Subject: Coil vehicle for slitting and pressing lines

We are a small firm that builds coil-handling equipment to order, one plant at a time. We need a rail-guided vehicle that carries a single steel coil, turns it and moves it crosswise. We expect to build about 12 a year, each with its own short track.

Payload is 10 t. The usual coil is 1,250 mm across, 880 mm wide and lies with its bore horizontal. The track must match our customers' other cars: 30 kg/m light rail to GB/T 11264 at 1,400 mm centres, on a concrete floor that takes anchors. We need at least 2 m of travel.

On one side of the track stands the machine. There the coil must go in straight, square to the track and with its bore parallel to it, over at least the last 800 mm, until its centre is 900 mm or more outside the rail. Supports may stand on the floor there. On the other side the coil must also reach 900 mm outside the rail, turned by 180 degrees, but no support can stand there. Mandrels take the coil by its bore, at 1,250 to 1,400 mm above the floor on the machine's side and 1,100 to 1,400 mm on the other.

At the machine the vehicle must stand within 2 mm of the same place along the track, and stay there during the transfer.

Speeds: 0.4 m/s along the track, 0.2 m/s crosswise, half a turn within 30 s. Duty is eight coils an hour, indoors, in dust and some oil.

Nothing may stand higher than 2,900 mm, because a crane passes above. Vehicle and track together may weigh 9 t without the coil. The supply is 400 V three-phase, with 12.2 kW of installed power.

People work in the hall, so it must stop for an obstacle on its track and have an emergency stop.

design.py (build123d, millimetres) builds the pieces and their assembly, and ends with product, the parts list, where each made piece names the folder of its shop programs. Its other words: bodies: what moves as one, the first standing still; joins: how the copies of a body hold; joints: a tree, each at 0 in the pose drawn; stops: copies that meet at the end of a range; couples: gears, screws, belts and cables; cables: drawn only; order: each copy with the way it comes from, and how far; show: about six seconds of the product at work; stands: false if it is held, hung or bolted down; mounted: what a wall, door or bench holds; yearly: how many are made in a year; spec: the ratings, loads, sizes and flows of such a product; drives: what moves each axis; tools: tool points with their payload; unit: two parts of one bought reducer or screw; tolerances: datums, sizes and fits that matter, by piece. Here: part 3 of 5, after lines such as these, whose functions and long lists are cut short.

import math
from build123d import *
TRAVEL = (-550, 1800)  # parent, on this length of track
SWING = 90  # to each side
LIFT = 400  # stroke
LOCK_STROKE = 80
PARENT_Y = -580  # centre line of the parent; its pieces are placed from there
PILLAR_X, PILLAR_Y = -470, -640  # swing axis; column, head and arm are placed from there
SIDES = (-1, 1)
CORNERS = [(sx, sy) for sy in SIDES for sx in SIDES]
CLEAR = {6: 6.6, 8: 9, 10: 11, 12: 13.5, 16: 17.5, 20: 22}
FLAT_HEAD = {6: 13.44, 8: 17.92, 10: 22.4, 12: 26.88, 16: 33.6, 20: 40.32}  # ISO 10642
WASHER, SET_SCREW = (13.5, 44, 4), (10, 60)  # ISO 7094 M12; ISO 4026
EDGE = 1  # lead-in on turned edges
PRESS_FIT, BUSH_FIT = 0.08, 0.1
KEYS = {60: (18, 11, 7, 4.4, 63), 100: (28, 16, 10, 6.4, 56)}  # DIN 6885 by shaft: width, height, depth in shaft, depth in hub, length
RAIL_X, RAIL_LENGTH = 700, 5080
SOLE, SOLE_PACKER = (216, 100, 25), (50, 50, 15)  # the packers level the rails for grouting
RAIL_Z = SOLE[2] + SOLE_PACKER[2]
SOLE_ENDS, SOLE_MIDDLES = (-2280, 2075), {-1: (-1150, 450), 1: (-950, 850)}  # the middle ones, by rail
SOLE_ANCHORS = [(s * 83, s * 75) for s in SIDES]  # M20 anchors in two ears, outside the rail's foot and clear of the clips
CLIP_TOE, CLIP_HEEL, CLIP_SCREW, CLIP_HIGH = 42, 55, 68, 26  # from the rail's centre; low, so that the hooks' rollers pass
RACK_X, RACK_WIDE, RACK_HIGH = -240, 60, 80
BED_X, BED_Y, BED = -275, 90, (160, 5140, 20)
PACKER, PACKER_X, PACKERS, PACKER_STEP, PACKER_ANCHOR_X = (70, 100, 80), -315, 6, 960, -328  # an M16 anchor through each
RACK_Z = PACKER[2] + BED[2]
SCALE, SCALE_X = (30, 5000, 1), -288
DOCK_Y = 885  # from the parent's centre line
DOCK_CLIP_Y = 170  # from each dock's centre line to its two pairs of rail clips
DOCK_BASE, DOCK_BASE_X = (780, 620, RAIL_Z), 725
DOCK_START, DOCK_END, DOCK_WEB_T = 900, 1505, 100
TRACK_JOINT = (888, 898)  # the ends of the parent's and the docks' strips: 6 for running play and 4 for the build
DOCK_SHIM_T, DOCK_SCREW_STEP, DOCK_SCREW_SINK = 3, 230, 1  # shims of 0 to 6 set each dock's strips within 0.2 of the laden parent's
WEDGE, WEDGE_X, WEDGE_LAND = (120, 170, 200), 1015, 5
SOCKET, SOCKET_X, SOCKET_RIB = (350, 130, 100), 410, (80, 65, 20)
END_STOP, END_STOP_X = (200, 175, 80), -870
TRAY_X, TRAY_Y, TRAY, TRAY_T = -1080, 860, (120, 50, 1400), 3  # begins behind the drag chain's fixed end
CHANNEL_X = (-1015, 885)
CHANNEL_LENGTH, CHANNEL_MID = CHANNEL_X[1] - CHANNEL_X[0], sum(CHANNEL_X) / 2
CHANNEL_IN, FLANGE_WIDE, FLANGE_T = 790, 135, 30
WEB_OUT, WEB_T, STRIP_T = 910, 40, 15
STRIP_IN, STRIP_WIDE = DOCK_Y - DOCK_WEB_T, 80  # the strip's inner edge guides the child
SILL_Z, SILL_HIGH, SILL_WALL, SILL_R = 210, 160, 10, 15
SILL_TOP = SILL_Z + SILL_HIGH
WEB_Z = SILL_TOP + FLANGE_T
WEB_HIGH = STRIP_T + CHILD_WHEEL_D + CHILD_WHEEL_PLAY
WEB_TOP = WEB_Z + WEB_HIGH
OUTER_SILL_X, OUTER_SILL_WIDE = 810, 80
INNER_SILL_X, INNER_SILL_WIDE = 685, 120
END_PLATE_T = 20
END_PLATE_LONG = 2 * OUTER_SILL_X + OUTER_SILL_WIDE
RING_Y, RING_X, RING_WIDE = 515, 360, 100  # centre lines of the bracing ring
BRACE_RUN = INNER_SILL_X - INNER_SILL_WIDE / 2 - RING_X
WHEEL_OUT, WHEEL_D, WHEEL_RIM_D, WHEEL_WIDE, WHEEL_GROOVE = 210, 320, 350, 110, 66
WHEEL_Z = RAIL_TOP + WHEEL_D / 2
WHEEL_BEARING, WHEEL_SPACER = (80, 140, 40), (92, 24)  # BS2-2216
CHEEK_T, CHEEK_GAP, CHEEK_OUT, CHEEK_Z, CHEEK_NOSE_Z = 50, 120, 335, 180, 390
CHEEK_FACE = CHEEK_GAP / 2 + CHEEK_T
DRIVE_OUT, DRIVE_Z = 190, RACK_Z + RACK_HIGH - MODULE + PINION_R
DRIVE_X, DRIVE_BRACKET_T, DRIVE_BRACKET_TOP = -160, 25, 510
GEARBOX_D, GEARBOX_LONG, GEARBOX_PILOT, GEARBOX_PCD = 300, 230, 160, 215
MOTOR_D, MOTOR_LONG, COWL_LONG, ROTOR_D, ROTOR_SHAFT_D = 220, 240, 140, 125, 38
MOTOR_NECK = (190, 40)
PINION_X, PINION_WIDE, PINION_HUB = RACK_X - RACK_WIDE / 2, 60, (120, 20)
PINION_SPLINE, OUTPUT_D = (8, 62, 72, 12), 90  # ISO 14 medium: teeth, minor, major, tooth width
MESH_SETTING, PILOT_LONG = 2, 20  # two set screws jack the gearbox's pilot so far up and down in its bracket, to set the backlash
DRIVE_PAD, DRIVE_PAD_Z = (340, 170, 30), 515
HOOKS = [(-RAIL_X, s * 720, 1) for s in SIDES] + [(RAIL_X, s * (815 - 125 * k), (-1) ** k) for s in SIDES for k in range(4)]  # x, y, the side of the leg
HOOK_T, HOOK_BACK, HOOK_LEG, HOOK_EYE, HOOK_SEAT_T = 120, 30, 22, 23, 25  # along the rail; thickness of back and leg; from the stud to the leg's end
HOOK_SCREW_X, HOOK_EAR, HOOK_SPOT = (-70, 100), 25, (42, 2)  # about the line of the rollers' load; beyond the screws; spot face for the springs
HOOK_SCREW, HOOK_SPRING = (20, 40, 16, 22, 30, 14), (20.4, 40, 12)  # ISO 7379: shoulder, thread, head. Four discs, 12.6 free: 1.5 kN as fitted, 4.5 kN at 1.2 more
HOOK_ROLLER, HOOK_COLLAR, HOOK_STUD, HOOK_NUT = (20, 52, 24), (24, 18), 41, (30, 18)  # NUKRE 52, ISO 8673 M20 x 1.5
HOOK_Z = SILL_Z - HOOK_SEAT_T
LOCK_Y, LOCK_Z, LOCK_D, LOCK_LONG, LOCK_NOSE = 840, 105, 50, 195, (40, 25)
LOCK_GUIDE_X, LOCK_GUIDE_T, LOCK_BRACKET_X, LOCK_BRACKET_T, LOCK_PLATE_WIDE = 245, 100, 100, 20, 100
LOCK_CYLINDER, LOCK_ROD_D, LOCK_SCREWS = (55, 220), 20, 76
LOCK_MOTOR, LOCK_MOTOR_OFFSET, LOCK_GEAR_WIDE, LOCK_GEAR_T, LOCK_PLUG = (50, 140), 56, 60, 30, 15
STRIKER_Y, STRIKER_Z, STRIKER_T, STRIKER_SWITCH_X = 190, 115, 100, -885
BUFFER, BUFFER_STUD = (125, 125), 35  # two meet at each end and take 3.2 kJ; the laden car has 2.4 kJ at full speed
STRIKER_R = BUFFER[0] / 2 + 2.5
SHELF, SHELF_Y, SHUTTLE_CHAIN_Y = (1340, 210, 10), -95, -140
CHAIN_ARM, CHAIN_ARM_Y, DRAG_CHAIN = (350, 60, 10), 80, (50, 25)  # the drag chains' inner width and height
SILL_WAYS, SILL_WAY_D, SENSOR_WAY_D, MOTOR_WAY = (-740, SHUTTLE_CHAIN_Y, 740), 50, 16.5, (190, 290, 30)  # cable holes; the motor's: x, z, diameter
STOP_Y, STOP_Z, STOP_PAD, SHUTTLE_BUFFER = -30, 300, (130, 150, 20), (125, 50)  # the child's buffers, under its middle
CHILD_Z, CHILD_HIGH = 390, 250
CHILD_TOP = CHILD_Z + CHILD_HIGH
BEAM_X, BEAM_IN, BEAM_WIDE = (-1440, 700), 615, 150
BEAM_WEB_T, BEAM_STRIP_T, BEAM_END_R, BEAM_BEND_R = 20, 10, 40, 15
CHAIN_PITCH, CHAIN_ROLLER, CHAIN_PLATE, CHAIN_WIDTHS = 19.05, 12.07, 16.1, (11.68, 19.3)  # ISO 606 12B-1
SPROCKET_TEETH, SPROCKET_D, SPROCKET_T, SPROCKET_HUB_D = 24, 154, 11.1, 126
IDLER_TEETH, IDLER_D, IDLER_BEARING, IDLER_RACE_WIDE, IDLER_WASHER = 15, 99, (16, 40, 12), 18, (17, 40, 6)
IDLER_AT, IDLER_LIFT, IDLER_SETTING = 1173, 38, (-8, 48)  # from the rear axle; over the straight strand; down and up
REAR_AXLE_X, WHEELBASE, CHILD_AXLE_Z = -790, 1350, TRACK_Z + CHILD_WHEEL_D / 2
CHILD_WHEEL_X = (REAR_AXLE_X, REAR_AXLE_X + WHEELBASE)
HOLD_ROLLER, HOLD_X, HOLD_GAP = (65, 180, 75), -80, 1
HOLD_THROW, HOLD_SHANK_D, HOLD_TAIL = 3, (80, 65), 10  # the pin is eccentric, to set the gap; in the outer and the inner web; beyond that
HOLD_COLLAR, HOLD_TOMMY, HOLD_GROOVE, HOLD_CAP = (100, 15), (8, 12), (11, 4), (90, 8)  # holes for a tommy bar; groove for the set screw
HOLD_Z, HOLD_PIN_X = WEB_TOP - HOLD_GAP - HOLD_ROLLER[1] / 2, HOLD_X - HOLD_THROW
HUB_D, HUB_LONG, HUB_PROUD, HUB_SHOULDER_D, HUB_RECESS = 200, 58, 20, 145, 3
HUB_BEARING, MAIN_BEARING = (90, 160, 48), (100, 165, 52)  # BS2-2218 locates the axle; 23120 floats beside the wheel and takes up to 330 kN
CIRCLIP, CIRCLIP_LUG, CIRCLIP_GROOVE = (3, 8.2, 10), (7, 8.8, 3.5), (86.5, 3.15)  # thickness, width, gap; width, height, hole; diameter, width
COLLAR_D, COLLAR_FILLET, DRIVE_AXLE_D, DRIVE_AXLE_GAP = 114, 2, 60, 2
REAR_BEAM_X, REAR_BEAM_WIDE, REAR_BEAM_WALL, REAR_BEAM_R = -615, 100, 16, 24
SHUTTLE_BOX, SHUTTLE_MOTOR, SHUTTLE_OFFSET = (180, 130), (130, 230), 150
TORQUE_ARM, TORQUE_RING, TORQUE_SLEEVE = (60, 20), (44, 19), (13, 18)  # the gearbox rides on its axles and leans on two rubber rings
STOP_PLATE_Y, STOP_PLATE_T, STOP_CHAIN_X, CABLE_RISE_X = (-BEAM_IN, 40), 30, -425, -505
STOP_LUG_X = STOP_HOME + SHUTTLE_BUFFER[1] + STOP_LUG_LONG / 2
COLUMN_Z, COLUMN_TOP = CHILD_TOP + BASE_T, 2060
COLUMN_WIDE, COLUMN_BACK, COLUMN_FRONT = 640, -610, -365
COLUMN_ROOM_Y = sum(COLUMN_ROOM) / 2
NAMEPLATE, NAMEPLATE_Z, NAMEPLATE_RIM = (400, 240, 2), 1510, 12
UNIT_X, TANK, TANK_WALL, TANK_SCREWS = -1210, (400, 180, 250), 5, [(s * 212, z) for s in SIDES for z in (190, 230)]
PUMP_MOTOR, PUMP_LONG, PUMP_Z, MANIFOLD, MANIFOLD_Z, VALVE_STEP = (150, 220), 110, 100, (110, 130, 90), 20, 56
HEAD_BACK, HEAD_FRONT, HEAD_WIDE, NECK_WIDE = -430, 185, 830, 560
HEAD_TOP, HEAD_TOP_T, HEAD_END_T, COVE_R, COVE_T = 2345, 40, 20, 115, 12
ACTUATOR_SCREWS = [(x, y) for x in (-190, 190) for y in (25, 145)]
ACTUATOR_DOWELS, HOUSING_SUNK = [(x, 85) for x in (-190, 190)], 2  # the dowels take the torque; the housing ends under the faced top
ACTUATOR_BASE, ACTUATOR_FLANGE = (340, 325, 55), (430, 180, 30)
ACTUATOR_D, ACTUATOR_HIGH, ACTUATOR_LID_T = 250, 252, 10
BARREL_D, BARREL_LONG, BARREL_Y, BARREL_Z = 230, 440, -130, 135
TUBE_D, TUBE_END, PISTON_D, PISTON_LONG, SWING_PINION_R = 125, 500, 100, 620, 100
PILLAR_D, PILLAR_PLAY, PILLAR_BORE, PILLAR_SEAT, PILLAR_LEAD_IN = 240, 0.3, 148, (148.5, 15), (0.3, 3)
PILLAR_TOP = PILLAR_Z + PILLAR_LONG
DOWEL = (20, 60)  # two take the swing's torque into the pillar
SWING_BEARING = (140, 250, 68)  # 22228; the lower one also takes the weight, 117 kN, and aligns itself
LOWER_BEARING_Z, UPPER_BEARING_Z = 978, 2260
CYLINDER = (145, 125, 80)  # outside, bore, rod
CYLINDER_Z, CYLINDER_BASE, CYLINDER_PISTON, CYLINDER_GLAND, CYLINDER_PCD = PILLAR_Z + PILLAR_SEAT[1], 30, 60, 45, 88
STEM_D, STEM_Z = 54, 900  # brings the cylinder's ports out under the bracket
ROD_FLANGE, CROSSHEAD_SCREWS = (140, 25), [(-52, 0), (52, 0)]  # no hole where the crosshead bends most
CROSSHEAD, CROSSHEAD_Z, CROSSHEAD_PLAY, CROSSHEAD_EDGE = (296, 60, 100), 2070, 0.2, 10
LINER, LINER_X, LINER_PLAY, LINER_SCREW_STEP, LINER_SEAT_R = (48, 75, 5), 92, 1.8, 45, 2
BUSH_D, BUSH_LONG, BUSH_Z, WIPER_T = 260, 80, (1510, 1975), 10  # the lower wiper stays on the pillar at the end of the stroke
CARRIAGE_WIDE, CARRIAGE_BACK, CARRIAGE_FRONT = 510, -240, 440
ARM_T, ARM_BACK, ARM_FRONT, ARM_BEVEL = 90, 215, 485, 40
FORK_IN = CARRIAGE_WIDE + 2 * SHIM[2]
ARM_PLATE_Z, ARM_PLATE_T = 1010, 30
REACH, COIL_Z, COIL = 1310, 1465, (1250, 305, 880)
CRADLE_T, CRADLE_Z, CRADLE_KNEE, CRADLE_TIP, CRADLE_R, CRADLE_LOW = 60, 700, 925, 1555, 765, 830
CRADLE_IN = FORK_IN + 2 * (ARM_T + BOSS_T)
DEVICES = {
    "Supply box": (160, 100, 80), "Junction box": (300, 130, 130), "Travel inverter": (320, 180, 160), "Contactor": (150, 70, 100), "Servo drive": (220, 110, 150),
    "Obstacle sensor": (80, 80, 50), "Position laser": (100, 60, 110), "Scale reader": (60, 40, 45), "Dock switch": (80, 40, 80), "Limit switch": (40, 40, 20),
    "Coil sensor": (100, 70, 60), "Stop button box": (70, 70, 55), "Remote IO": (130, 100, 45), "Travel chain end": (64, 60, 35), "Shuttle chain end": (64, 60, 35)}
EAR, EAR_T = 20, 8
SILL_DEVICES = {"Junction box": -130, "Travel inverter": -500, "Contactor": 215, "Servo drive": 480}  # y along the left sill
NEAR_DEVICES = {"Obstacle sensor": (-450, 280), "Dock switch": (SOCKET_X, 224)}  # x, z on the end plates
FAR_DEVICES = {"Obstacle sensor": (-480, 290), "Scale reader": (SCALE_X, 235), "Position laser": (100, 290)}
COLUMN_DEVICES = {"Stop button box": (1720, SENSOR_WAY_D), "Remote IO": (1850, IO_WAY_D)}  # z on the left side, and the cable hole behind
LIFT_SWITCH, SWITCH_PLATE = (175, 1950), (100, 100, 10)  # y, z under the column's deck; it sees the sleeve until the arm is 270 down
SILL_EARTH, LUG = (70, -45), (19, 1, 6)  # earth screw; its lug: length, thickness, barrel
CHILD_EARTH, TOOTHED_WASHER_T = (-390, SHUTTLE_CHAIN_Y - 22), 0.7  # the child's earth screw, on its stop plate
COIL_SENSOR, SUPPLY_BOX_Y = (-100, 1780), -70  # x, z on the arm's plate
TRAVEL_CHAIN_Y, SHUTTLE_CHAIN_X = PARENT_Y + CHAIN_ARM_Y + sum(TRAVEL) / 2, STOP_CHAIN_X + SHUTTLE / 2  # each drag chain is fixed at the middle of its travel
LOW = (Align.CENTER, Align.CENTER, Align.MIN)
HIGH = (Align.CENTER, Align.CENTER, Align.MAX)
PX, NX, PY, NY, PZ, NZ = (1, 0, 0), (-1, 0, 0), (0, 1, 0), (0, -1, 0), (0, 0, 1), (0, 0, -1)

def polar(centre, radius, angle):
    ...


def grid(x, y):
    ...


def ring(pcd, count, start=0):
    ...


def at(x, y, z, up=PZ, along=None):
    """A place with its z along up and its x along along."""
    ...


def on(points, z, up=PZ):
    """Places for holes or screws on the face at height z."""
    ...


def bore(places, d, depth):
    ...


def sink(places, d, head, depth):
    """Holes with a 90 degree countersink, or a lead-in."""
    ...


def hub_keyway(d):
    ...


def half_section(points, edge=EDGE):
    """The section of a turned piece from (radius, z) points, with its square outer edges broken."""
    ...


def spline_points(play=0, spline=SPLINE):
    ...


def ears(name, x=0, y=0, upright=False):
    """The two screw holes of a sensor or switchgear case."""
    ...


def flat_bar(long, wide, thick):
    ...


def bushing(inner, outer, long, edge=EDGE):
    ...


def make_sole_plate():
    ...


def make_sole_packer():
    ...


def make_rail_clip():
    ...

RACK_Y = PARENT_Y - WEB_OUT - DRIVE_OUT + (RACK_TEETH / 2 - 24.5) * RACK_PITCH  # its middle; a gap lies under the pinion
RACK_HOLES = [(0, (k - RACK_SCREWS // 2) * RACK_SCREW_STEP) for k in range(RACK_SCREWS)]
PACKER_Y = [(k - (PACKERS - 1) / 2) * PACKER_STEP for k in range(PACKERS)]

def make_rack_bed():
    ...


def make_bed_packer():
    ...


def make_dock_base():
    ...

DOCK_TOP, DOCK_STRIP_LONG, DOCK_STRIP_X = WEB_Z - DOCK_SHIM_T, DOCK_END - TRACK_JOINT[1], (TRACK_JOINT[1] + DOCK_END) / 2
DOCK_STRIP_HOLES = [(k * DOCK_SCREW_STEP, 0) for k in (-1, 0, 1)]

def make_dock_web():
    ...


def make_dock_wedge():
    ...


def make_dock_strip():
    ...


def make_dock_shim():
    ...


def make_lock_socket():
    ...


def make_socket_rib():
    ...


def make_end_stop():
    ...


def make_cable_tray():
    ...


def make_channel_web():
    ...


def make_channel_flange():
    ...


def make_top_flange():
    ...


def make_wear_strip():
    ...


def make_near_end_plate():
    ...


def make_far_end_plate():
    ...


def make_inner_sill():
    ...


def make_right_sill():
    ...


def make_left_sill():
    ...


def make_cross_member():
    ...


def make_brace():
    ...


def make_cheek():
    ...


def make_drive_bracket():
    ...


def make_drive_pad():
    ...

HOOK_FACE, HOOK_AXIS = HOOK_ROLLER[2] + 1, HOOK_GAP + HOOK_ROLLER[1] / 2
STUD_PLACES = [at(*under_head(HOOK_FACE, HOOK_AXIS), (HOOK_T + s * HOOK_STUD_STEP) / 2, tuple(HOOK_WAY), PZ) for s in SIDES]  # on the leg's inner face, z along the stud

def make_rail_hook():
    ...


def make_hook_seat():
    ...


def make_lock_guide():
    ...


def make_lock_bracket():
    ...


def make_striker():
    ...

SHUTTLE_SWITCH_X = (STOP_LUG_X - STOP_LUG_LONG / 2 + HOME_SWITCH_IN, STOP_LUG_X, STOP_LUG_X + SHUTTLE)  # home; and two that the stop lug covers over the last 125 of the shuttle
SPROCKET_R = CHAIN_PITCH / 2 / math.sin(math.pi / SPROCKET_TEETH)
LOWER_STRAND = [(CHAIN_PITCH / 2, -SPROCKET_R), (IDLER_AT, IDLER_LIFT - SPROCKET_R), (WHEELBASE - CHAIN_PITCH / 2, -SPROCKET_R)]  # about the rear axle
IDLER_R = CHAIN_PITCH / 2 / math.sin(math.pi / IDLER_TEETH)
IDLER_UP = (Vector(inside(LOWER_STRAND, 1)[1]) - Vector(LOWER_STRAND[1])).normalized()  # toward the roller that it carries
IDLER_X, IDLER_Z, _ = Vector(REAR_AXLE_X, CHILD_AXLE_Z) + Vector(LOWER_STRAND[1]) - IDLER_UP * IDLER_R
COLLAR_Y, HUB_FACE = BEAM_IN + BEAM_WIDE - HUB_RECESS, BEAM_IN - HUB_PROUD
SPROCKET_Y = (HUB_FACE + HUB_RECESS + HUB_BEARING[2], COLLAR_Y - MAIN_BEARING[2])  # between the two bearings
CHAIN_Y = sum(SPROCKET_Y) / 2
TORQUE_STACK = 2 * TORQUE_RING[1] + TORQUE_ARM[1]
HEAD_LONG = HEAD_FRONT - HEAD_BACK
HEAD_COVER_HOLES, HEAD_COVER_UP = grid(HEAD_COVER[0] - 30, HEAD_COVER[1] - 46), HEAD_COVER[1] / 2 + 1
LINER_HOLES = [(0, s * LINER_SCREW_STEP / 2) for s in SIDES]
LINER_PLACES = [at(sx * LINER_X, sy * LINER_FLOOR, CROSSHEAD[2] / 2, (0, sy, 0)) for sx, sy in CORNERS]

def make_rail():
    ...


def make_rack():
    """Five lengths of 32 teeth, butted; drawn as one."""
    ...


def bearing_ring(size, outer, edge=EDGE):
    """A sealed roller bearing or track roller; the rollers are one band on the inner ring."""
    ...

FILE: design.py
def make_wheel_bearing_inner():
    return bearing_ring(WHEEL_BEARING, False)


def make_wheel_bearing_outer():
    return bearing_ring(WHEEL_BEARING, True)


def make_hub_bearing_inner():
    return bearing_ring(HUB_BEARING, False)


def make_hub_bearing_outer():
    return bearing_ring(HUB_BEARING, True)


def make_main_bearing_inner():
    return bearing_ring(MAIN_BEARING, False, COLLAR_FILLET)


def make_main_bearing_outer():
    return bearing_ring(MAIN_BEARING, True, COLLAR_FILLET)


def make_swing_bearing_inner():
    return bearing_ring(SWING_BEARING, False)


def make_swing_bearing_outer():
    return bearing_ring(SWING_BEARING, True)


def make_hold_down_roller():
    return bearing_ring(HOLD_ROLLER, True)


def make_hold_down_race():
    return bearing_ring(HOLD_ROLLER, False, COLLAR_FILLET)


def make_hook_roller():
    return bearing_ring(HOOK_ROLLER, True)


def make_hook_stud():
    """z = 0 at the roller's inner end; the eccentric collar is drawn in its middle position."""
    r, collar, step, end = HOOK_ROLLER[0] / 2, HOOK_COLLAR[0] / 2 - 0.02, HOOK_FACE + HOOK_COLLAR[1], HOOK_FACE + HOOK_STUD
    with BuildPart() as stud:
        add(bearing_ring(HOOK_ROLLER, False))
        revolve(half_section([(0, 0), (collar, 0), (collar, HOOK_FACE - 3), (collar + 2.5, HOOK_FACE - 3), (collar + 2.5, HOOK_FACE), (collar, HOOK_FACE),
                              (collar, step), (r, step), (r, end), (0, end)], 0.3), Axis.Z)
        with BuildSketch(Plane.XY.offset(end)):  # for the key that sets the eccentric
            RegularPolygon(5, 6, major_radius=False)
        extrude(amount=-6, mode=Mode.SUBTRACT)
    return stud.part


def nut(d, flats, high):
    with BuildPart() as part:
        with BuildSketch():
            RegularPolygon(flats / 2, 6, major_radius=False)
            Circle(d / 2, mode=Mode.SUBTRACT)
        extrude(amount=high)
    return part.part


def make_hook_nut():
    return nut(HOOK_ROLLER[0], *HOOK_NUT)


def make_idler_nut():
    return nut(16, 24, 14.8)  # ISO 4032


def make_hook_screw():
    """z = 0 at the shoulder's end."""
    d, long, thread_d, thread_long, head, high = HOOK_SCREW
    with BuildPart() as part:
        revolve(half_section([(0, -thread_long), (thread_d / 2, -thread_long), (thread_d / 2, 0), (d / 2, 0), (d / 2, long), (head / 2, long), (head / 2, long + high), (0, long + high)], 0.5), Axis.Z)
        with BuildSketch(Plane.XY.offset(long + high)):
            RegularPolygon(5, 6, major_radius=False)
        extrude(amount=-9, mode=Mode.SUBTRACT)
    return part.part


def make_hook_spring():
    """The four discs face each other in pairs; drawn as one ring of the fitted height."""
    return bushing(*HOOK_SPRING, 0.3)


def make_liner():
    with BuildPart() as liner:
        Box(*LINER, align=LOW)
        chamfer(liner.faces().sort_by(Axis.Z)[-1].edges(), EDGE)
        sink(on(LINER_HOLES, LINER[2]), CLEAR[6], FLAT_HEAD[6] + 2 * EDGE, LINER[2])  # the heads lie below the face
    return liner.part


def make_idler_washer():
    return bushing(*IDLER_WASHER, 0.3)


def make_washer():
    return bushing(*WASHER, 0.3)


def make_circlip():
    """As it sits in its groove; the ring thins toward its lugs."""
    (thick, wide, gap), (lug_wide, lug_high, hole), r = CIRCLIP, CIRCLIP_LUG, CIRCLIP_GROOVE[0] / 2
    with BuildPart() as clip:
        with BuildSketch():
            with Locations((-0.2 * wide, 0)):
                Circle(r + 0.8 * wide)
            Rectangle(r + lug_high, gap + 2 * lug_wide, align=(Align.MIN, Align.CENTER))
            Circle(r + lug_high, mode=Mode.INTERSECT)
            Circle(r, mode=Mode.SUBTRACT)
            Rectangle(2 * r, gap, align=(Align.MIN, Align.CENTER), mode=Mode.SUBTRACT)
            with Locations(*[(r + lug_high / 2, s * (gap + lug_wide) / 2) for s in SIDES]):
                Circle(hole / 2, mode=Mode.SUBTRACT)
        extrude(amount=thick)
    return clip.part


def make_dowel():
    d, long = DOWEL
    with BuildPart() as dowel:
        revolve(half_section([(0, -long), (d / 2 + 0.01, -long), (d / 2 + 0.01, 0), (0, 0)]), Axis.Z)
        bore([at(0, 0, 0)], 10, 18)  # for a puller
    return dowel.part


def make_bush():
    return bushing(PILLAR_D, BUSH_D + BUSH_FIT, BUSH_LONG)


def make_wiper():
    return bushing(PILLAR_D - 2, BUSH_D + 0.3, WIPER_T)  # free sizes: the felt presses on the pillar

def make_torque_ring():
    return bushing(TORQUE_SLEEVE[1] + 0.5, *TORQUE_RING)  # as fitted, 1 under its free height


def grommet(hole, cable_d):
    r, bore_r = hole / 2 + 0.3, cable_d / 2
    with BuildPart() as part:
        revolve(half_section([(bore_r, -12), (r, -12), (r, 0), (r + 4, 0), (r + 4, 4), (bore_r, 4)]), Axis.Z)
    return part.part


def make_grommet():
    return grommet(SENSOR_WAY_D, 6)


def make_motor_grommet():
    return grommet(MOTOR_WAY[2], 16)


def make_cable_duct():
    return bushing(SILL_WAY_D - 5, SILL_WAY_D + 0.6, END_PLATE_LONG / 2 - INNER_SILL_X + INNER_SILL_WIDE / 2)


def make_toothed_washer():
    with BuildPart() as washer:
        with BuildSketch():
            Circle(5.5)
            Circle(3.2, mode=Mode.SUBTRACT)
            with PolarLocations(5.5, 8):
                Rectangle(2.2, 1.8, mode=Mode.SUBTRACT)
        extrude(amount=TOOTHED_WASHER_T)
    return washer.part


def make_earth_lug():
    long, thick, barrel = LUG
    with BuildPart() as lug:
        Cylinder(6, thick, align=LOW)
        Box(long - 5, barrel - 1, thick, align=(Align.MIN, Align.CENTER, Align.MIN))
        with Locations(at(long, 0, barrel / 2 + 0.2, PX)):
            Cylinder(barrel / 2, long / 2, align=HIGH)
        bore([at(0, 0, thick)], 6.5, thick)
    return lug.part


def buffer(d, long):
    with BuildPart() as block:
        Cylinder(d / 2, long, align=LOW)
        fillet(block.edges().sort_by(Axis.Z)[-1], 10)
        Cylinder(6, BUFFER_STUD, align=HIGH)
    return block.part


def make_buffer():
    return buffer(*BUFFER)


def make_shuttle_buffer():
    return buffer(*SHUTTLE_BUFFER)


def make_scale():
    return flat_bar(*SCALE)


def make_coil():
    return bushing(COIL[1], COIL[0], COIL[2], 6)


def key(shaft):
    wide, high, _, _, long = KEYS[shaft]
    with BuildPart() as part:
        with BuildSketch():
            SlotOverall(long, wide)
        extrude(amount=high)
    return part.part


def make_axle_key():
    return key(DRIVE_AXLE_D)


def make_hub_key():
    return key(MAIN_BEARING[0])


def toothed_disc(teeth, d, pitch_r):
    seat = 0.505 * CHAIN_ROLLER
    with BuildSketch() as gap:
        with Locations((pitch_r, 0)):
            Circle(seat)
            Polygon(polar((0, 0), seat, -112), (seat, -1.5 * seat), (seat, 1.5 * seat), polar((0, 0), seat, 112), align=None)
    with BuildSketch() as disc:
        Circle(d / 2)
        with PolarLocations(0, teeth):
            add(gap.sketch, mode=Mode.SUBTRACT)
    return disc.sketch


def make_sprocket():
    """Its hub is the spacer between the two bearings."""
    long, disc = SPROCKET_Y[1] - SPROCKET_Y[0], Rot(0, 0, 180 / SPROCKET_TEETH) * toothed_disc(SPROCKET_TEETH, SPROCKET_D, SPROCKET_R)
    with BuildPart() as sprocket:
        extrude(disc, amount=SPROCKET_T / 2, both=True)
        Cylinder(SPROCKET_HUB_D / 2, long)
        Hole(MAIN_BEARING[0] / 2)
        extrude(hub_keyway(MAIN_BEARING[0]), amount=long, both=True, mode=Mode.SUBTRACT)
    return sprocket.part


def make_idler():
    """With its bearing's outer ring."""
    disc = toothed_disc(IDLER_TEETH, IDLER_D, IDLER_R)
    with BuildPart() as idler:
        extrude(disc, amount=SPROCKET_T / 2, both=True)
        Hole(IDLER_BEARING[1] / 2 - 2)
        add(Pos(0, 0, -IDLER_BEARING[2] / 2) * bearing_ring(IDLER_BEARING, True, 0.3))
    return idler.part


def make_idler_race():
    with BuildPart() as race:
        add(Pos(0, 0, -IDLER_BEARING[2] / 2) * bearing_ring(IDLER_BEARING, False, 0.3))
        Cylinder(IDLER_BEARING[0] / 2 + 4, IDLER_RACE_WIDE)
        Hole(IDLER_BEARING[0] / 2 + 0.1)
    return race.part


def make_chain():
    """About the rear sprocket; the plates of each side are drawn as one band."""
    step, seated = 360 / SPROCKET_TEETH, SPROCKET_TEETH // 2 + 2
    rear, front = ([polar((x, 0), SPROCKET_R, start + (k - 0.5) * step) for k in range(seated)] for x, start in ((0, 90), (WHEELBASE, -90)))
    rollers = [*rear, *front, LOWER_STRAND[1]]
    for strand in (Edge.make_line(*ends) for ends in ((rear[0], front[-1]), (rear[-1], LOWER_STRAND[1]), (LOWER_STRAND[1], front[0]))):
        pitches = round(strand.length / CHAIN_PITCH)
        rollers += [strand @ (k / pitches) for k in range(1, pitches)]
    with BuildPart() as chain:
        for side, mode in ((1, Mode.ADD), (-1, Mode.SUBTRACT)):
            edge = [(x, y - side * CHAIN_PLATE / 2) for x, y in LOWER_STRAND]
            with BuildSketch():
                with Locations((WHEELBASE / 2, 0)):
                    SlotCenterToCenter(WHEELBASE, 2 * SPROCKET_R + side * CHAIN_PLATE)
                Polygon(*edge[::-1], (IDLER_AT, -SPROCKET_D), align=None, mode=Mode.SUBTRACT)
            extrude(amount=CHAIN_WIDTHS[1] / 2, both=True, mode=mode)
        Box(3 * WHEELBASE, 2 * SPROCKET_D, CHAIN_WIDTHS[0], mode=Mode.SUBTRACT)
        with Locations(*rollers):
            Cylinder(CHAIN_ROLLER / 2, CHAIN_WIDTHS[0])
    return chain.part


# Travel gearmotor: z = 0 at its flange, the output shaft below
OUTPUT_END = PINION_X + 1 - DRIVE_X
PINION_SHOULDER = PINION_X + PINION_WIDE + PINION_HUB[1] - DRIVE_X
MOTOR_END = GEARBOX_LONG + MOTOR_LONG
TERMINAL_BOX, TERMINAL_Z = (40, 110, 120), GEARBOX_LONG + MOTOR_LONG / 2


def make_travel_gearbox():
    with BuildPart() as case:
        Cylinder(GEARBOX_D / 2, GEARBOX_LONG, align=LOW)
        fillet(case.edges().filter_by(GeomType.CIRCLE), 10)
        Cylinder(GEARBOX_PILOT / 2 - 0.2, PILOT_LONG, align=HIGH)
        bore([at(0, 0, GEARBOX_LONG - 20)], GEARBOX_D - 50, GEARBOX_LONG - 60)  # room inside the ring gear
        bore([at(0, 0, 41)], OUTPUT_D + 0.1, 41 + PILOT_LONG)
        bore([at(0, 0, GEARBOX_LONG)], ROTOR_SHAFT_D + 2, 21)
        bore(on(ring(GEARBOX_PCD, 8, 22.5), 0, NZ), 12, 25)
    return case.part


def make_travel_output_shaft():
    r = OUTPUT_D / 2
    with BuildPart() as shaft:
        revolve(half_section([(0, PINION_SHOULDER), (r, PINION_SHOULDER), (r, 40.1), (110, 40.1), (110, 70), (0, 70)]), Axis.Z)
        with Locations(*on(ring(GEARBOX_D / 2 - 6, 3), 70)):  # planets, at their pitch circles
            Cylinder((GEARBOX_D / 2 - 6 - ROTOR_SHAFT_D) / 2 - 0.5, GEARBOX_LONG - 100, align=LOW)
        with BuildSketch(Plane.XY.offset(OUTPUT_END)):
            Polygon(*spline_points(0.05, PINION_SPLINE), align=None)
        extrude(amount=PINION_SHOULDER - OUTPUT_END)
        bore([at(0, 0, OUTPUT_END, NZ)], 20, 54)
    return shaft.part


def make_travel_motor():
    with BuildPart() as stator:
        with Locations((0, 0, GEARBOX_LONG)):
            Cylinder(MOTOR_NECK[0] / 2, MOTOR_NECK[1], align=LOW)
        with Locations((0, 0, MOTOR_END)):
            Cylinder(MOTOR_D / 2, MOTOR_LONG - MOTOR_NECK[1], align=HIGH)
        chamfer(stator.edges().filter_by(GeomType.CIRCLE).sort_by_distance((MOTOR_D / 2, 0, GEARBOX_LONG + MOTOR_NECK[1]))[0], 6)
        with Locations((MOTOR_D / 2 + TERMINAL_BOX[0] / 2 - 8, 0, TERMINAL_Z)):
            Box(TERMINAL_BOX[0] + 16, *TERMINAL_BOX[1:])
        bore([at(0, 0, MOTOR_END - 20)], ROTOR_D + 1, MOTOR_LONG - 40)
        bore([at(0, 0, MOTOR_END)], ROTOR_SHAFT_D + 0.1, MOTOR_LONG)
    return stator.part


def make_travel_rotor():
    r, a, b = ROTOR_SHAFT_D / 2, GEARBOX_LONG + 20.1, MOTOR_END - 20.1
    with BuildPart() as rotor:
        revolve(half_section([(0, 80), (r, 80), (r, a), (ROTOR_D / 2, a), (ROTOR_D / 2, b), (r, b), (r, MOTOR_END + 95), (0, MOTOR_END + 95)]), Axis.Z)
    return rotor.part


def make_travel_brake():
    return bushing(ROTOR_SHAFT_D + 1, 180, 75)


def make_travel_encoder():
    with BuildPart() as encoder:
        Cylinder(40, 45, align=LOW)
        bore([at(0, 0, 0, NZ)], ROTOR_SHAFT_D + 0.2, 22)
    return encoder.part


def make_travel_cowl():
    with BuildPart() as cowl:
        Cylinder(MOTOR_D / 2, COWL_LONG, align=LOW)
        fillet(cowl.edges().sort_by(Axis.Z)[-1], 12)
        bore([at(0, 0, 0, NZ)], MOTOR_D - 8, COWL_LONG - 10)
        bore(on(ring(150, 12), COWL_LONG), 11, 11)
    return cowl.part


# Shuttle gearmotor: z along the axles, x toward the rear beam, y down
TORQUE_REACH, TORQUE_ARM_Y = REAR_BEAM_X - REAR_AXLE_X, CHILD_AXLE_Z - CHILD_TOP - TORQUE_STACK / 2
SHUTTLE_SHAFT_D = 90


def make_shuttle_gearbox():
    wide, thick = SHUTTLE_BOX
    with BuildPart() as case:
        for inset, mode in ((0, Mode.ADD), (8, Mode.SUBTRACT)):
            with BuildSketch(Plane.XY.offset(inset - thick / 2)):
                with Locations((0, -SHUTTLE_OFFSET / 2)):
                    SlotCenterToCenter(SHUTTLE_OFFSET, wide - 2 * inset, rotation=90)
            extrude(amount=thick - 2 * inset, mode=mode)
            if not inset:
                with BuildSketch(Plane((TORQUE_REACH / 2, TORQUE_ARM_Y, 0), x_dir=PX, z_dir=PY)):
                    SlotCenterToCenter(TORQUE_REACH, TORQUE_ARM[0])
                extrude(amount=TORQUE_ARM[1] / 2, both=True)
        Hole(SHUTTLE_SHAFT_D / 2 + 0.05)
        bore([at(TORQUE_REACH, TORQUE_ARM_Y + TORQUE_ARM[1] / 2, 0, PY)], TORQUE_SLEEVE[1] + 6, TORQUE_ARM[1])
    return case.part


def make_shuttle_hollow_shaft():
    hole, r, end, hub = DRIVE_AXLE_D / 2, SHUTTLE_SHAFT_D / 2, SHUTTLE_BOX[1] / 2 + 10, SHUTTLE_BOX[1] / 2 - 8.1
    half = [(hole, end), (r, end), (r, hub), (r + 8, hub), (r + 8, 20), (78, 20)]  # with its wheel as a blank
    with BuildPart() as shaft:
        revolve(half_section([*half, *[(x, -z) for x, z in half[::-1]]]), Axis.Z)
        extrude(hub_keyway(DRIVE_AXLE_D), amount=end, both=True, mode=Mode.SUBTRACT)
    return shaft.part


def make_shuttle_motor():
    wide, long = SHUTTLE_MOTOR
    with BuildPart() as motor:
        Box(wide, wide, long - 40, align=HIGH)
        chamfer(motor.edges().filter_by(Axis.Z), 14)
        Cylinder(45, long, align=HIGH)  # brake and encoder
    return motor.part


# Lock cylinder: z = 0 at its flange, the rod above
LOCK_ROD_OUT = LOCK_GUIDE_X + LOCK_GUIDE_T - LOCK_LONG - LOCK_BRACKET_X


def make_lock_cylinder():
    with BuildPart() as body:
        Cylinder(LOCK_CYLINDER[0] / 2, LOCK_CYLINDER[1], align=HIGH)
        Box(LOCK_SCREWS + 16, LOCK_SCREWS + 16, EAR_T, align=HIGH)
        with Locations((LOCK_MOTOR_OFFSET, 0, -LOCK_CYLINDER[1])):
            Cylinder(LOCK_MOTOR[0] / 2, LOCK_MOTOR[1], align=LOW)
        with BuildSketch(Pos(LOCK_MOTOR_OFFSET / 2, 0, -LOCK_CYLINDER[1])):  # gear case
            SlotCenterToCenter(LOCK_MOTOR_OFFSET, LOCK_GEAR_WIDE)
        extrude(amount=LOCK_GEAR_T)
        with Locations(at(LOCK_MOTOR_OFFSET, 0, LOCK_GEAR_T / 2 - LOCK_CYLINDER[1], PY)):
            Cylinder(8, LOCK_GEAR_WIDE / 2 + LOCK_PLUG, align=LOW)
        bore(on(grid(LOCK_SCREWS, LOCK_SCREWS), 0), CLEAR[6], EAR_T)
        bore([at(0, 0, 0)], LOCK_ROD_D + 0.1, 20)
        bore([at(0, 0, -20)], LOCK_ROD_D + 10.1, LOCK_STROKE + 30)
    return body.part


def make_lock_rod():
    r, back = LOCK_ROD_D / 2, -20 - LOCK_STROKE
    with BuildPart() as rod:
        revolve(half_section([(0, back - 30), (r + 5, back - 30), (r + 5, back), (r, back), (r, LOCK_ROD_OUT), (6, LOCK_ROD_OUT), (6, LOCK_ROD_OUT + 20), (0, LOCK_ROD_OUT + 20)]), Axis.Z)
    return rod.part


# Lift cylinder: z = 0 at its base, drawn extended
CYLINDER_LONG = CYLINDER_BASE + LIFT + CYLINDER_PISTON + CYLINDER_GLAND
ROD_END = CROSSHEAD_Z - CYLINDER_Z


def make_lift_cylinder():
    r, hole, rod = (d / 2 for d in CYLINDER)
    gland = CYLINDER_LONG - CYLINDER_GLAND
    with BuildPart() as barrel:
        revolve(half_section([(0, 0), (r, 0), (r, CYLINDER_LONG), (rod, CYLINDER_LONG), (rod, gland), (hole, gland), (hole, CYLINDER_BASE), (0, CYLINDER_BASE)]), Axis.Z)
        Cylinder(STEM_D / 2, CYLINDER_Z - STEM_Z, align=HIGH)
        bore(on(ring(CYLINDER_PCD, 4, 45), 0, NZ), 10, 25)
    return barrel.part


def make_lift_rod():
    _, piston, rod = (d / 2 - 0.05 for d in CYLINDER)
    low, flange, neck = CYLINDER_BASE + LIFT, ROD_FLANGE[0] / 2, ROD_END - ROD_FLANGE[1]
    with BuildPart() as ram:
        revolve(half_section([(0, low), (piston, low), (piston, low + CYLINDER_PISTON), (rod, low + CYLINDER_PISTON), (rod, neck), (flange, neck), (flange, ROD_END), (0, ROD_END)]), Axis.Z)
        bore(on(CROSSHEAD_SCREWS, ROD_END), 12, ROD_FLANGE[1])
    return ram.part


# Swing actuator: z = 0 on the head, on the pillar's axis; teeth are drawn as their pitch faces
PISTON_STROKE = math.radians(SWING) * SWING_PINION_R
SWING_PINION_Z, SWING_SHAFT_D = (80, 190), 100


def make_swing_actuator():
    wide, deep, high = ACTUATOR_BASE
    front = BARREL_Y - 65
    with BuildPart() as case:
        with Locations((0, front, 0)):
            Box(wide, deep, high, align=(Align.CENTER, Align.MIN, Align.MIN))
            Box(wide - 140, 30, 12, align=(Align.CENTER, Align.MIN, Align.MIN), mode=Mode.SUBTRACT)
        with Locations((0, sum(y for _, y in ACTUATOR_SCREWS) / 4, 0)):
            Box(*ACTUATOR_FLANGE, align=LOW)
        with Locations((0, 0, high)):
            Cylinder(ACTUATOR_D / 2, ACTUATOR_HIGH - high, align=LOW)
        Cylinder(SWING_BEARING[1] / 2 - 0.05, HOUSING_SUNK + 5, align=HIGH)  # pilot in the bearing's housing
        with Locations(at(0, BARREL_Y, BARREL_Z, PX)):
            add(Pos(0, 0, -BARREL_LONG / 2) * bushing(PISTON_D, BARREL_D, BARREL_LONG, 5))
            Cylinder(PISTON_D / 2, BARREL_LONG, mode=Mode.SUBTRACT)
        bore([at(0, 0, SWING_PINION_Z[1] + 0.1)], 2 * SWING_PINION_R + 20, SWING_PINION_Z[1] - SWING_PINION_Z[0] + 0.2)
        bore([at(0, 0, ACTUATOR_HIGH)], SWING_SHAFT_D + 0.1, ACTUATOR_HIGH + HOUSING_SUNK + 5)
        bore(on(ACTUATOR_SCREWS, high), CLEAR[20], high)
        bore(on(ACTUATOR_SCREWS, high), 40, high - ACTUATOR_FLANGE[2])
        bore(on(ACTUATOR_DOWELS, high), DOWEL[0], high)
    return case.part


def make_actuator_tube():
    hole, r, long = PISTON_D / 2, TUBE_D / 2, TUBE_END - BARREL_LONG / 2
    deep = (PISTON_LONG - BARREL_LONG) / 2 + PISTON_STROKE  # the piston ends its stroke on the cap
    with BuildPart() as tube:
        revolve(half_section([(hole, 0), (r, 0), (r, long), (0, long), (0, deep), (hole, deep)], 3), Axis.Z)
    return tube.part


def make_actuator_lid():
    with BuildPart() as lid:
        Cylinder(ACTUATOR_D / 2, ACTUATOR_LID_T, align=LOW)
        chamfer(lid.edges().sort_by(Axis.Z)[-1], 3)
    return lid.part


def make_swing_encoder():
    with BuildPart() as encoder:
        Cylinder(29, 28, align=HIGH)
    return encoder.part


def make_actuator_rack():
    with BuildPart() as piston:
        Cylinder(PISTON_D / 2 - 0.05, PISTON_LONG)
        with Locations((-BARREL_Y - SWING_PINION_R, 0, 0)):
            Box(PISTON_D, PISTON_D, PISTON_LONG - 140, align=(Align.MIN, Align.CENTER, Align.CENTER), mode=Mode.SUBTRACT)
    return piston.part


def make_actuator_shaft():
    r, pitch, (low, high) = SWING_SHAFT_D / 2, SWING_PINION_R - 0.1, SWING_PINION_Z
    with BuildPart() as shaft:
        revolve(half_section([(0, -8), (r, -8), (r, low), (pitch, low), (pitch, high), (r, high), (r, ACTUATOR_HIGH - 29), (0, ACTUATOR_HIGH - 29)]), Axis.Z)
        with BuildSketch(Plane.XY.offset(-8)):
            Polygon(*spline_points(0.1), align=None)
        extrude(amount=PILLAR_TOP + 8 - HEAD_TOP)
    return shaft.part


# Hydraulic power unit: z = 0 under its tank, its back toward +y
def make_oil_tank():
    long, wide, high = TANK
    with BuildPart() as tank:
        Box(*TANK, align=LOW)
        fillet(tank.edges().filter_by(Axis.X), 10)
        with Locations((0, wide / 2, sum(z for _, z in TANK_SCREWS) / 4)):
            Box(2 * TANK_SCREWS[-1][0] + 24, EAR_T, 60, align=(Align.CENTER, Align.MAX, Align.CENTER))
        with Locations((0, 0, high / 2)):
            Box(*[size - 2 * TANK_WALL for size in TANK], mode=Mode.SUBTRACT)
        with Locations((30 - long / 2, 0, high)):
            Cylinder(15, 15, align=LOW)  # filler and breather
        bore([at(long / 2, 0, PUMP_Z - 15, PX)], 30, TANK_WALL)  # from the pump to the manifold
        bore([at(x, wide / 2, z, PY) for x, z in TANK_SCREWS], CLEAR[8], EAR_T)
    return tank.part


def make_pump_motor():
    with BuildPart() as motor:
        Cylinder(PUMP_MOTOR[0] / 2, PUMP_MOTOR[1], align=LOW)
        fillet(motor.edges().sort_by(Axis.Z)[-1], 15)
    return motor.part


def make_gear_pump():
    with BuildPart() as pump:
        Box(62, 62, PUMP_LONG - 20, align=LOW)
        with Locations((0, 0, PUMP_LONG)):
            Cylinder(44, 20, align=HIGH)
        with Locations(at(0, 0, 45, NY)):
            Cylinder(20, PUMP_Z - 15, align=LOW)  # suction strainer
    return pump.part


def make_manifold():
    return flat_bar(*MANIFOLD)


def make_valve():
    with BuildPart() as valve:
        Box(46, 70, 50, align=LOW)
        with Locations(at(0, 0, 26, PY)):
            Cylinder(21, 170)  # the two solenoids
    return valve.part


def device(name):
    """A sensor's or switchgear's case with two screw ears."""
    long, wide, high = DEVICES[name]
    with BuildPart() as case:
        Box(long, wide, high, align=LOW)
        fillet(case.edges().filter_by(Axis.Z), 2)
        Box(long + 2 * EAR, EAR, EAR_T, align=LOW)
        bore(on(ears(name), EAR_T), CLEAR[6], EAR_T)
        if name.endswith("chain end"):  # the cables pass through
            with Locations((0, 0, high / 2)):
                Box(DRAG_CHAIN[0], wide, DRAG_CHAIN[1], mode=Mode.SUBTRACT)
    return case.part


def make_travel_inverter():
    long, wide, high = DEVICES["Travel inverter"]
    with BuildPart() as inverter:
        add(device("Travel inverter"))
        with Locations((0, 0, high)):
            with GridLocations(14, 0, 21, 1):  # heat sink
                Box(9, wide, 60, align=HIGH, mode=Mode.SUBTRACT)
    return inverter.part


def make_stop_button_head():
    with BuildPart() as head:
        Cylinder(14, 20, align=LOW)
        with Locations((0, 0, 20)):
            Cylinder(20, 19, align=LOW)
        fillet(head.edges().sort_by(Axis.Z)[-1], 9)
    return head.part


def make_set_screw():
    """ISO 4026; z = 0 on its top."""
    d, long = SET_SCREW
    with BuildPart() as part:
        revolve(half_section([(0, -long), (d / 2, -long), (d / 2, 0), (0, 0)], 0.6), Axis.Z)
        with BuildSketch():
            RegularPolygon(d / 4, 6, major_radius=False)
        extrude(amount=-0.6 * d, mode=Mode.SUBTRACT)
    return part.part


HEX_KEY = {6: 5, 8: 6, 10: 8, 12: 10, 16: 14, 20: 17}


def screw(kind, d, long):
    """ISO 4762 cap, ISO 10642 countersunk or ISO 7380 button head screw."""
    r, cap, flat = d / 2, {6: 5, 8: 6.5, 10: 8}.get(d, 0.75 * d), FLAT_HEAD.get(d, 0) / 2
    head, top = {"ISO4762": ([(r, 0), (cap, 0), (cap, 0.9 * d), (cap - 0.1 * d, d)], d), "ISO10642": ([(r, r - flat), (flat, 0)], 0),
                 "ISO7380": ([(r, 0), (0.875 * d, 0), (0.79 * d, 0.22 * d), (0.38 * d, 0.55 * d)], 0.55 * d)}[kind]
    with BuildPart() as part:
        with BuildSketch(Plane.XZ):
            Polygon((0, -long), (r - 0.6, -long), (r, 0.6 - long), *head, (0, top), align=None)
        revolve(axis=Axis.Z)
        with BuildSketch(Plane.XY.offset(top)):
            RegularPolygon(HEX_KEY[d] * (0.5 if kind == "ISO4762" else 0.36), 6, major_radius=False)
        extrude(amount=-0.4 * d, mode=Mode.SUBTRACT)
    return part.part


# All screws are set with medium-strength thread lock.
SCREWS = {
    "Clip screw": ("ISO10642", 16, 45), "Rack screw": ("ISO10642", 12, 40), "Axle screw": ("ISO10642", 12, 40), "Axle cap screw": ("ISO10642", 10, 30),
    "Gearbox screw": ("ISO4762", 12, 50), "Torque screw": ("ISO4762", 12, 80), "Idler screw": ("ISO4762", 16, 120), "Strip screw": ("ISO10642", 10, 35), "Liner screw": ("ISO10642", 6, 16),
    "Pinion screw": ("ISO4762", 20, 60), "Device screw": ("ISO4762", 6, 20), "Stop lug screw": ("ISO4762", 20, 60), "Hub cap screw": ("ISO10642", 8, 40),
    "Cover screw": ("ISO7380", 6, 12), "Tank screw": ("ISO4762", 8, 20), "Bearing cover screw": ("ISO10642", 8, 20), "Journal screw": ("ISO4762", 16, 45),
    "Journal cap screw": ("ISO10642", 10, 30), "Cylinder screw": ("ISO4762", 10, 70), "Crosshead screw": ("ISO4762", 12, 120), "Actuator screw": ("ISO4762", 20, 60),
    "Arm screw": ("ISO10642", 20, 130), "Pad screw": ("ISO10642", 10, 30), "Earth screw": ("ISO4762", 6, 12), "Hold-down screw": ("ISO10642", 12, 35)}


# ======== Places

def on_parent(x, y, z, up=PZ, along=None):
    return at(x, PARENT_Y + y, z, up, along)


def on_pillar(x, y, z, up=PZ, along=None):
    return at(PILLAR_X + x, PILLAR_Y + y, z, up, along)


def upright(along, thick):
    """Stands a plate on its edge, its x along that way and its thickness about the place."""
    return at(0, 0, 0, (along[1], -along[0], 0), along) * Pos(0, 0, -thick / 2)


SOLES = [(s * RAIL_X, y) for y in SOLE_ENDS for s in SIDES] + [(s * RAIL_X, y) for s in SIDES for y in SOLE_MIDDLES[s]]
CLIPS = [at(x + s * CLIP_SCREW, y, RAIL_Z, along=(s, 0, 0)) for x, y in SOLES + [(RAIL_X, PARENT_Y + k * DOCK_Y + j * DOCK_CLIP_Y) for j, k in CORNERS] for s in SIDES]
DOCK_STRIPS = [on_parent(DOCK_STRIP_X, s * DOCK_Y + k * DOCK_WEB_T / 2, WEB_Z) for k, s in CORNERS]
END_STOP_Y = [PARENT_Y + STRIKER_Y + s * (STRIKER_T / 2 + 2 * BUFFER[1]) + end for s, end in zip(SIDES, TRAVEL)]
WHEELS = [on_parent(sx * RAIL_X, sy * (WEB_OUT + WHEEL_OUT), WHEEL_Z, (sx, 0, 0)) for sx, sy in CORNERS]
WHEEL_BEARINGS = [w * Pos(0, 0, z) for w in WHEELS for z in (-WHEEL_SPACER[1] / 2 - WHEEL_BEARING[2], WHEEL_SPACER[1] / 2)]
AXLE_CAPS = [w * at(0, 0, -CHEEK_FACE, NZ) for w in WHEELS]
DRIVE = on_parent(DRIVE_X, -WEB_OUT - DRIVE_OUT, DRIVE_Z, PX)
PINION_FACE = DRIVE * at(0, 0, PINION_X - DRIVE_X, NZ)
LOCK = on_parent(LOCK_BRACKET_X, -LOCK_Y, LOCK_Z, PX)
HOOK_SEATS = [on_parent(x, y, HOOK_Z, along=(side, 0, 0)) for x, y, side in HOOKS]
HOOK_PLACES = [seat * upright(PX, HOOK_T) for seat in HOOK_SEATS]
HOOK_SCREWS = [seat * at(x, 0, 0, NZ) for seat in HOOK_SEATS for x in HOOK_SCREW_X]
STUDS = [hook * place * Pos(0, 0, -HOOK_FACE) for hook in HOOK_PLACES for place in STUD_PLACES]
JACK_SCREWS = [DRIVE * at(0, s * (GEARBOX_PILOT / 2 - 0.2 + SET_SCREW[1]), -DRIVE_BRACKET_T / 2, (0, s, 0)) for s in SIDES]
GEARBOX_WASHERS = [DRIVE * place for place in on(ring(GEARBOX_PCD, 8, 22.5), -DRIVE_BRACKET_T, NZ)]
AXLES = [on_parent(x, 0, CHILD_AXLE_Z, (0, s, 0)) for s in SIDES for x in CHILD_WHEEL_X]  # rear, front, rear, front
HUB_BEARINGS, MAIN_BEARINGS = ([a * Pos(0, 0, y) for a in AXLES] for y in (HUB_FACE + HUB_RECESS, SPROCKET_Y[1]))
HUB_CAPS = [a * at(0, 0, HUB_FACE, NZ) for a in AXLES]
SHUTTLE_DRIVE, TORQUE_PLACE = AXLES[2], on_parent(REAR_BEAM_X, 0, CHILD_TOP)
HOLD_DOWNS = [on_parent(HOLD_X, s * (BEAM_IN + BEAM_WIDE + HOLD_COLLAR[1]), HOLD_Z, (0, s, 0)) for s in SIDES]
HOLD_SET_SCREWS = [on_parent(HOLD_PIN_X, s * (BEAM_IN + BEAM_WEB_T / 2), HOLD_Z + HOLD_SHANK_D[1] / 2 - HOLD_GROOVE[1] + SET_SCREW[1]) for s in SIDES]
IDLERS = [on_parent(IDLER_X, s * CHAIN_Y, IDLER_Z, (0, s, 0), (IDLER_UP.X, 0, IDLER_UP.Y)) for s in SIDES]
IDLER_WASHERS = [on_parent(IDLER_X, s * (BEAM_IN + BEAM_WIDE), IDLER_Z, (0, s, 0)) for s in SIDES]
STOP_LUG = on_parent(STOP_LUG_X, STOP_Y, CHILD_Z)
POWER_UNIT = on_parent(UNIT_X, BEAM_IN - TANK[1] / 2, CHILD_Z)
PUMP_PLACE, MANIFOLD_PLACE = POWER_UNIT * at(TANK[0] / 2 - TANK_WALL, 0, PUMP_Z, NX, NY), POWER_UNIT * Pos((TANK[0] + MANIFOLD[0]) / 2, 0, MANIFOLD_Z)
LINERS = [on_pillar(0, 0, CROSSHEAD_Z) * place for place in LINER_PLACES]
NAMEPLATE_PLACE = on_pillar(0, COLUMN_BACK, NAMEPLATE_Z, NY)
HEAD_COVER_PLACE = on_pillar(-NECK_WIDE / 2, 0, COLUMN_TOP + HEAD_COVER_UP, NX)
COVES = [on_pillar(0, (HEAD_BACK + HEAD_FRONT) / 2, COLUMN_TOP) * upright((s, 0, 0), HEAD_LONG - 2 * HEAD_END_T) for s in SIDES]
ACTUATOR = on_pillar(0, 0, HEAD_TOP)
CRADLE = on_pillar(0, REACH, CRADLE_Z) * upright(PY, CRADLE_IN)
JOURNAL_CAP = on_pillar(0, 0, LOWER_BEARING_Z, NZ)
ARM_FACE = FORK_IN / 2 + ARM_T
EARTH_PLACES = [on_parent(-END_PLATE_LONG / 2, SILL_EARTH[0], SILL_Z + SILL_HIGH / 2 + SILL_EARTH[1], NX, NY), on_parent(*CHILD_EARTH, CHILD_Z + STOP_PLATE_T, PZ, NX)]
GROMMETS = [(-1, NEAR_DEVICES["Obstacle sensor"]), *[(1, place) for place in FAR_DEVICES.values()]]

DEVICE_PLACES = [  # in the order of their screws
    *[(name, on_parent(-END_PLATE_LONG / 2, y, SILL_Z + SILL_HIGH / 2, NX)) for name, y in SILL_DEVICES.items()],
    ("Obstacle sensor", on_parent(NEAR_DEVICES["Obstacle sensor"][0], -WEB_OUT, NEAR_DEVICES["Obstacle sensor"][1], NY)),
    ("Dock switch", on_parent(NEAR_DEVICES["Dock switch"][0], END_PLATE_T - WEB_OUT, NEAR_DEVICES["Dock switch"][1], PY)),
    *[(name, on_parent(x, WEB_OUT, z, PY)) for name, (x, z) in FAR_DEVICES.items()],
    ("Limit switch", on_parent(STRIKER_SWITCH_X, STRIKER_Y, STRIKER_Z - STRIKER_R, NZ, PY)),
    *[("Limit switch", on_parent(x, STOP_Y, SILL_Z)) for x in SHUTTLE_SWITCH_X],
    ("Travel chain end", on_parent(TRAY_X, CHAIN_ARM_Y, SILL_TOP, NZ)),
    ("Shuttle chain end", on_parent(SHUTTLE_CHAIN_X, SHUTTLE_CHAIN_Y, SILL_Z, PZ, PY)),
    ("Shuttle chain end", on_parent(STOP_CHAIN_X, SHUTTLE_CHAIN_Y, CHILD_Z, NZ, PY)),
    *[(name, on_pillar(-COLUMN_WIDE / 2, COLUMN_ROOM_Y, z, NX)) for name, (z, _) in COLUMN_DEVICES.items()],
    ("Limit switch", on_pillar(0, *LIFT_SWITCH, NY)),
    ("Coil sensor", on_pillar(COIL_SENSOR[0], CARRIAGE_FRONT + ARM_PLATE_T, COIL_SENSOR[1], PY))]


def devices(name):
    case = device(name)
    return [place * case for which, place in DEVICE_PLACES if which == name]


def many(piece, places):
    return [place * piece for place in places]


def screws(name, places):
    return many(screw(*SCREWS[name]), places)


def within(frames, points, z, up=PZ):
    return [frame * place for frame in frames for place in on(points, z, up)]


def key_place(frame, shaft, z):
    return frame * at(shaft / 2 - KEYS[shaft][2], 0, z, PX, PZ)


if __name__ == "__main__":
    assembly = Compound(children=[
        *many(make_rail(), [at(s * RAIL_X, 0, RAIL_Z) for s in SIDES]),  # Rail
        *many(make_sole_plate(), on(SOLES, SOLE_PACKER[2])),  # Sole plate
        *many(make_sole_packer(), within(on(SOLES, 0), SOLE_ANCHORS, 0)),  # Sole packer
        *many(make_rail_clip(), CLIPS),  # Rail clip
        *screws("Clip screw", [c * Pos(0, 0, CLIP_HIGH) for c in CLIPS]),  # Clip screw
        at(BED_X, BED_Y, PACKER[2]) * make_rack_bed(),  # Rack bed-1
        *many(make_bed_packer(), [at(PACKER_X, BED_Y + y, 0) for y in PACKER_Y]),  # Bed packer
        at(RACK_X, RACK_Y, RACK_Z) * make_rack(),  # Rack-1
        *screws("Rack screw", within([at(RACK_X, RACK_Y, 0)], RACK_HOLES, PACKER[2], NZ)),  # Rack screw
        at(SCALE_X, BED_Y, RACK_Z) * make_scale(),  # Scale-1
        *many(make_dock_base(), [on_parent(DOCK_BASE_X, s * DOCK_Y, 0) for s in SIDES]),  # Dock base
        *many(make_dock_web(), [on_parent(DOCK_START, s * DOCK_Y + k * DOCK_WEB_T / 2, DOCK_BASE[2]) * upright(PX, DOCK_WEB_T) for k, s in CORNERS]),  # Dock web
        *many(make_dock_wedge(), [on_parent(WEDGE_X, s * DOCK_Y + k * DOCK_WEB_T, DOCK_BASE[2]) * upright((0, k, 0), WEDGE[2]) for k, s in CORNERS]),  # Dock wedge
        *many(make_dock_shim(), [strip * Pos(0, 0, -DOCK_SHIM_T) for strip in DOCK_STRIPS]),  # Dock shim
        *many(make_dock_strip(), DOCK_STRIPS),  # Dock strip
        *screws("Strip screw", within(DOCK_STRIPS, DOCK_STRIP_HOLES, STRIP_T - DOCK_SCREW_SINK)),  # Strip screw
        on_parent(SOCKET_X, -DOCK_Y, DOCK_BASE[2]) * upright(PY, SOCKET[2]) * make_lock_socket(),  # Lock socket-1
        *many(make_socket_rib(), [on_parent(SOCKET_X + 25, s * SOCKET[0] / 2 - DOCK_Y, DOCK_BASE[2]) * upright((0, s, 0), SOCKET_RIB[2]) for s in SIDES]),  # Socket rib
        *many(make_end_stop(), [at(END_STOP_X, y, 0) * upright((0, s, 0), END_STOP[2]) for s, y in zip(SIDES, END_STOP_Y)]),  # End stop
        at(TRAY_X, TRAY_Y, 0) * upright(PX, TRAY[2]) * make_cable_tray(),  # Cable tray-1
        at(TRAY_X, SUPPLY_BOX_Y, 0) * device("Supply box"),  # Supply box-1

        *many(make_channel_web(), [on_parent(CHANNEL_MID, s * (WEB_OUT - WEB_T / 2), WEB_Z + WEB_HIGH / 2) * upright(PX, WEB_T) for s in SIDES]),  # Channel web
        *many(make_channel_flange(), [on_parent(CHANNEL_MID, s * (CHANNEL_IN + FLANGE_WIDE / 2), SILL_TOP) for s in SIDES]),  # Channel flange
        *many(make_top_flange(), [on_parent(CHANNEL_MID, s * (CHANNEL_IN + FLANGE_WIDE / 2), WEB_TOP) for s in SIDES]),  # Top flange
        *many(make_wear_strip(), [on_parent((CHANNEL_X[0] + TRACK_JOINT[0]) / 2, s * (STRIP_IN + STRIP_WIDE / 2), WEB_Z) for s in SIDES]),  # Wear strip
        on_parent(0, END_PLATE_T / 2 - WEB_OUT, SILL_Z) * upright(PX, END_PLATE_T) * make_near_end_plate(),  # Near end plate-1
        on_parent(0, WEB_OUT - END_PLATE_T / 2, SILL_Z) * upright(PX, END_PLATE_T) * make_far_end_plate(),  # Far end plate-1
        *many(make_inner_sill(), [on_parent(s * INNER_SILL_X, 0, SILL_Z + SILL_HIGH / 2, along=PY) for s in SIDES]),  # Inner sill
        on_parent(-OUTER_SILL_X, 0, SILL_Z + SILL_HIGH / 2, along=PY) * make_left_sill(),  # Left sill-1
        on_parent(OUTER_SILL_X, 0, SILL_Z + SILL_HIGH / 2, along=PY) * make_right_sill(),  # Right sill-1
        *many(make_cross_member(), [on_parent(0, s * RING_Y, SILL_Z + SILL_HIGH / 2, along=(-s, 0, 0)) for s in SIDES]),  # Cross member
        *many(make_brace(), [on_parent(sx * (RING_X + BRACE_RUN / 2), sy * (RING_Y - BRACE_RUN / 2), SILL_Z + SILL_HIGH / 2, (0, 0, -sx * sy), (sx, -sy, 0)) for sx, sy in CORNERS]),  # Brace
        *many(make_cheek(), [on_parent(sx * RAIL_X + k * (CHEEK_FACE - CHEEK_T / 2), sy * (WEB_OUT + WHEEL_OUT), WHEEL_Z) * upright((0, sy, 0), CHEEK_T) for sx, sy in CORNERS for k in SIDES]),  # Cheek
        on_parent(DRIVE_X - DRIVE_BRACKET_T / 2, -WEB_OUT - DRIVE_OUT, DRIVE_Z) * upright(NY, DRIVE_BRACKET_T) * make_drive_bracket(),  # Drive bracket-1
        on_parent(DRIVE_X + DRIVE_PAD[0] / 2, -WEB_OUT, DRIVE_PAD_Z, NY) * make_drive_pad(),  # Drive pad-1
        *many(make_hook_seat(), HOOK_SEATS),  # Hook seat
        *many(make_rail_hook(), HOOK_PLACES),  # Rail hook
        *many(make_hook_spring(), [place * Pos(0, 0, HOOK_BACK - HOOK_SPOT[1]) for place in HOOK_SCREWS]),  # Hook spring
        *many(make_hook_screw(), HOOK_SCREWS),  # Hook screw
        *many(make_hook_stud(), STUDS),  # Hook stud
        *many(make_hook_roller(), STUDS),  # Hook roller
        *many(make_hook_nut(), [stud * Pos(0, 0, HOOK_FACE + HOOK_LEG) for stud in STUDS]),  # Hook nut
        on_parent(LOCK_GUIDE_X, -LOCK_Y, LOCK_Z, PX) * make_lock_guide(),  # Lock guide-1
        LOCK * make_lock_bracket(),  # Lock bracket-1
        on_parent(END_STOP_X, STRIKER_Y, STRIKER_Z) * upright(PX, STRIKER_T) * make_striker(),  # Striker-1
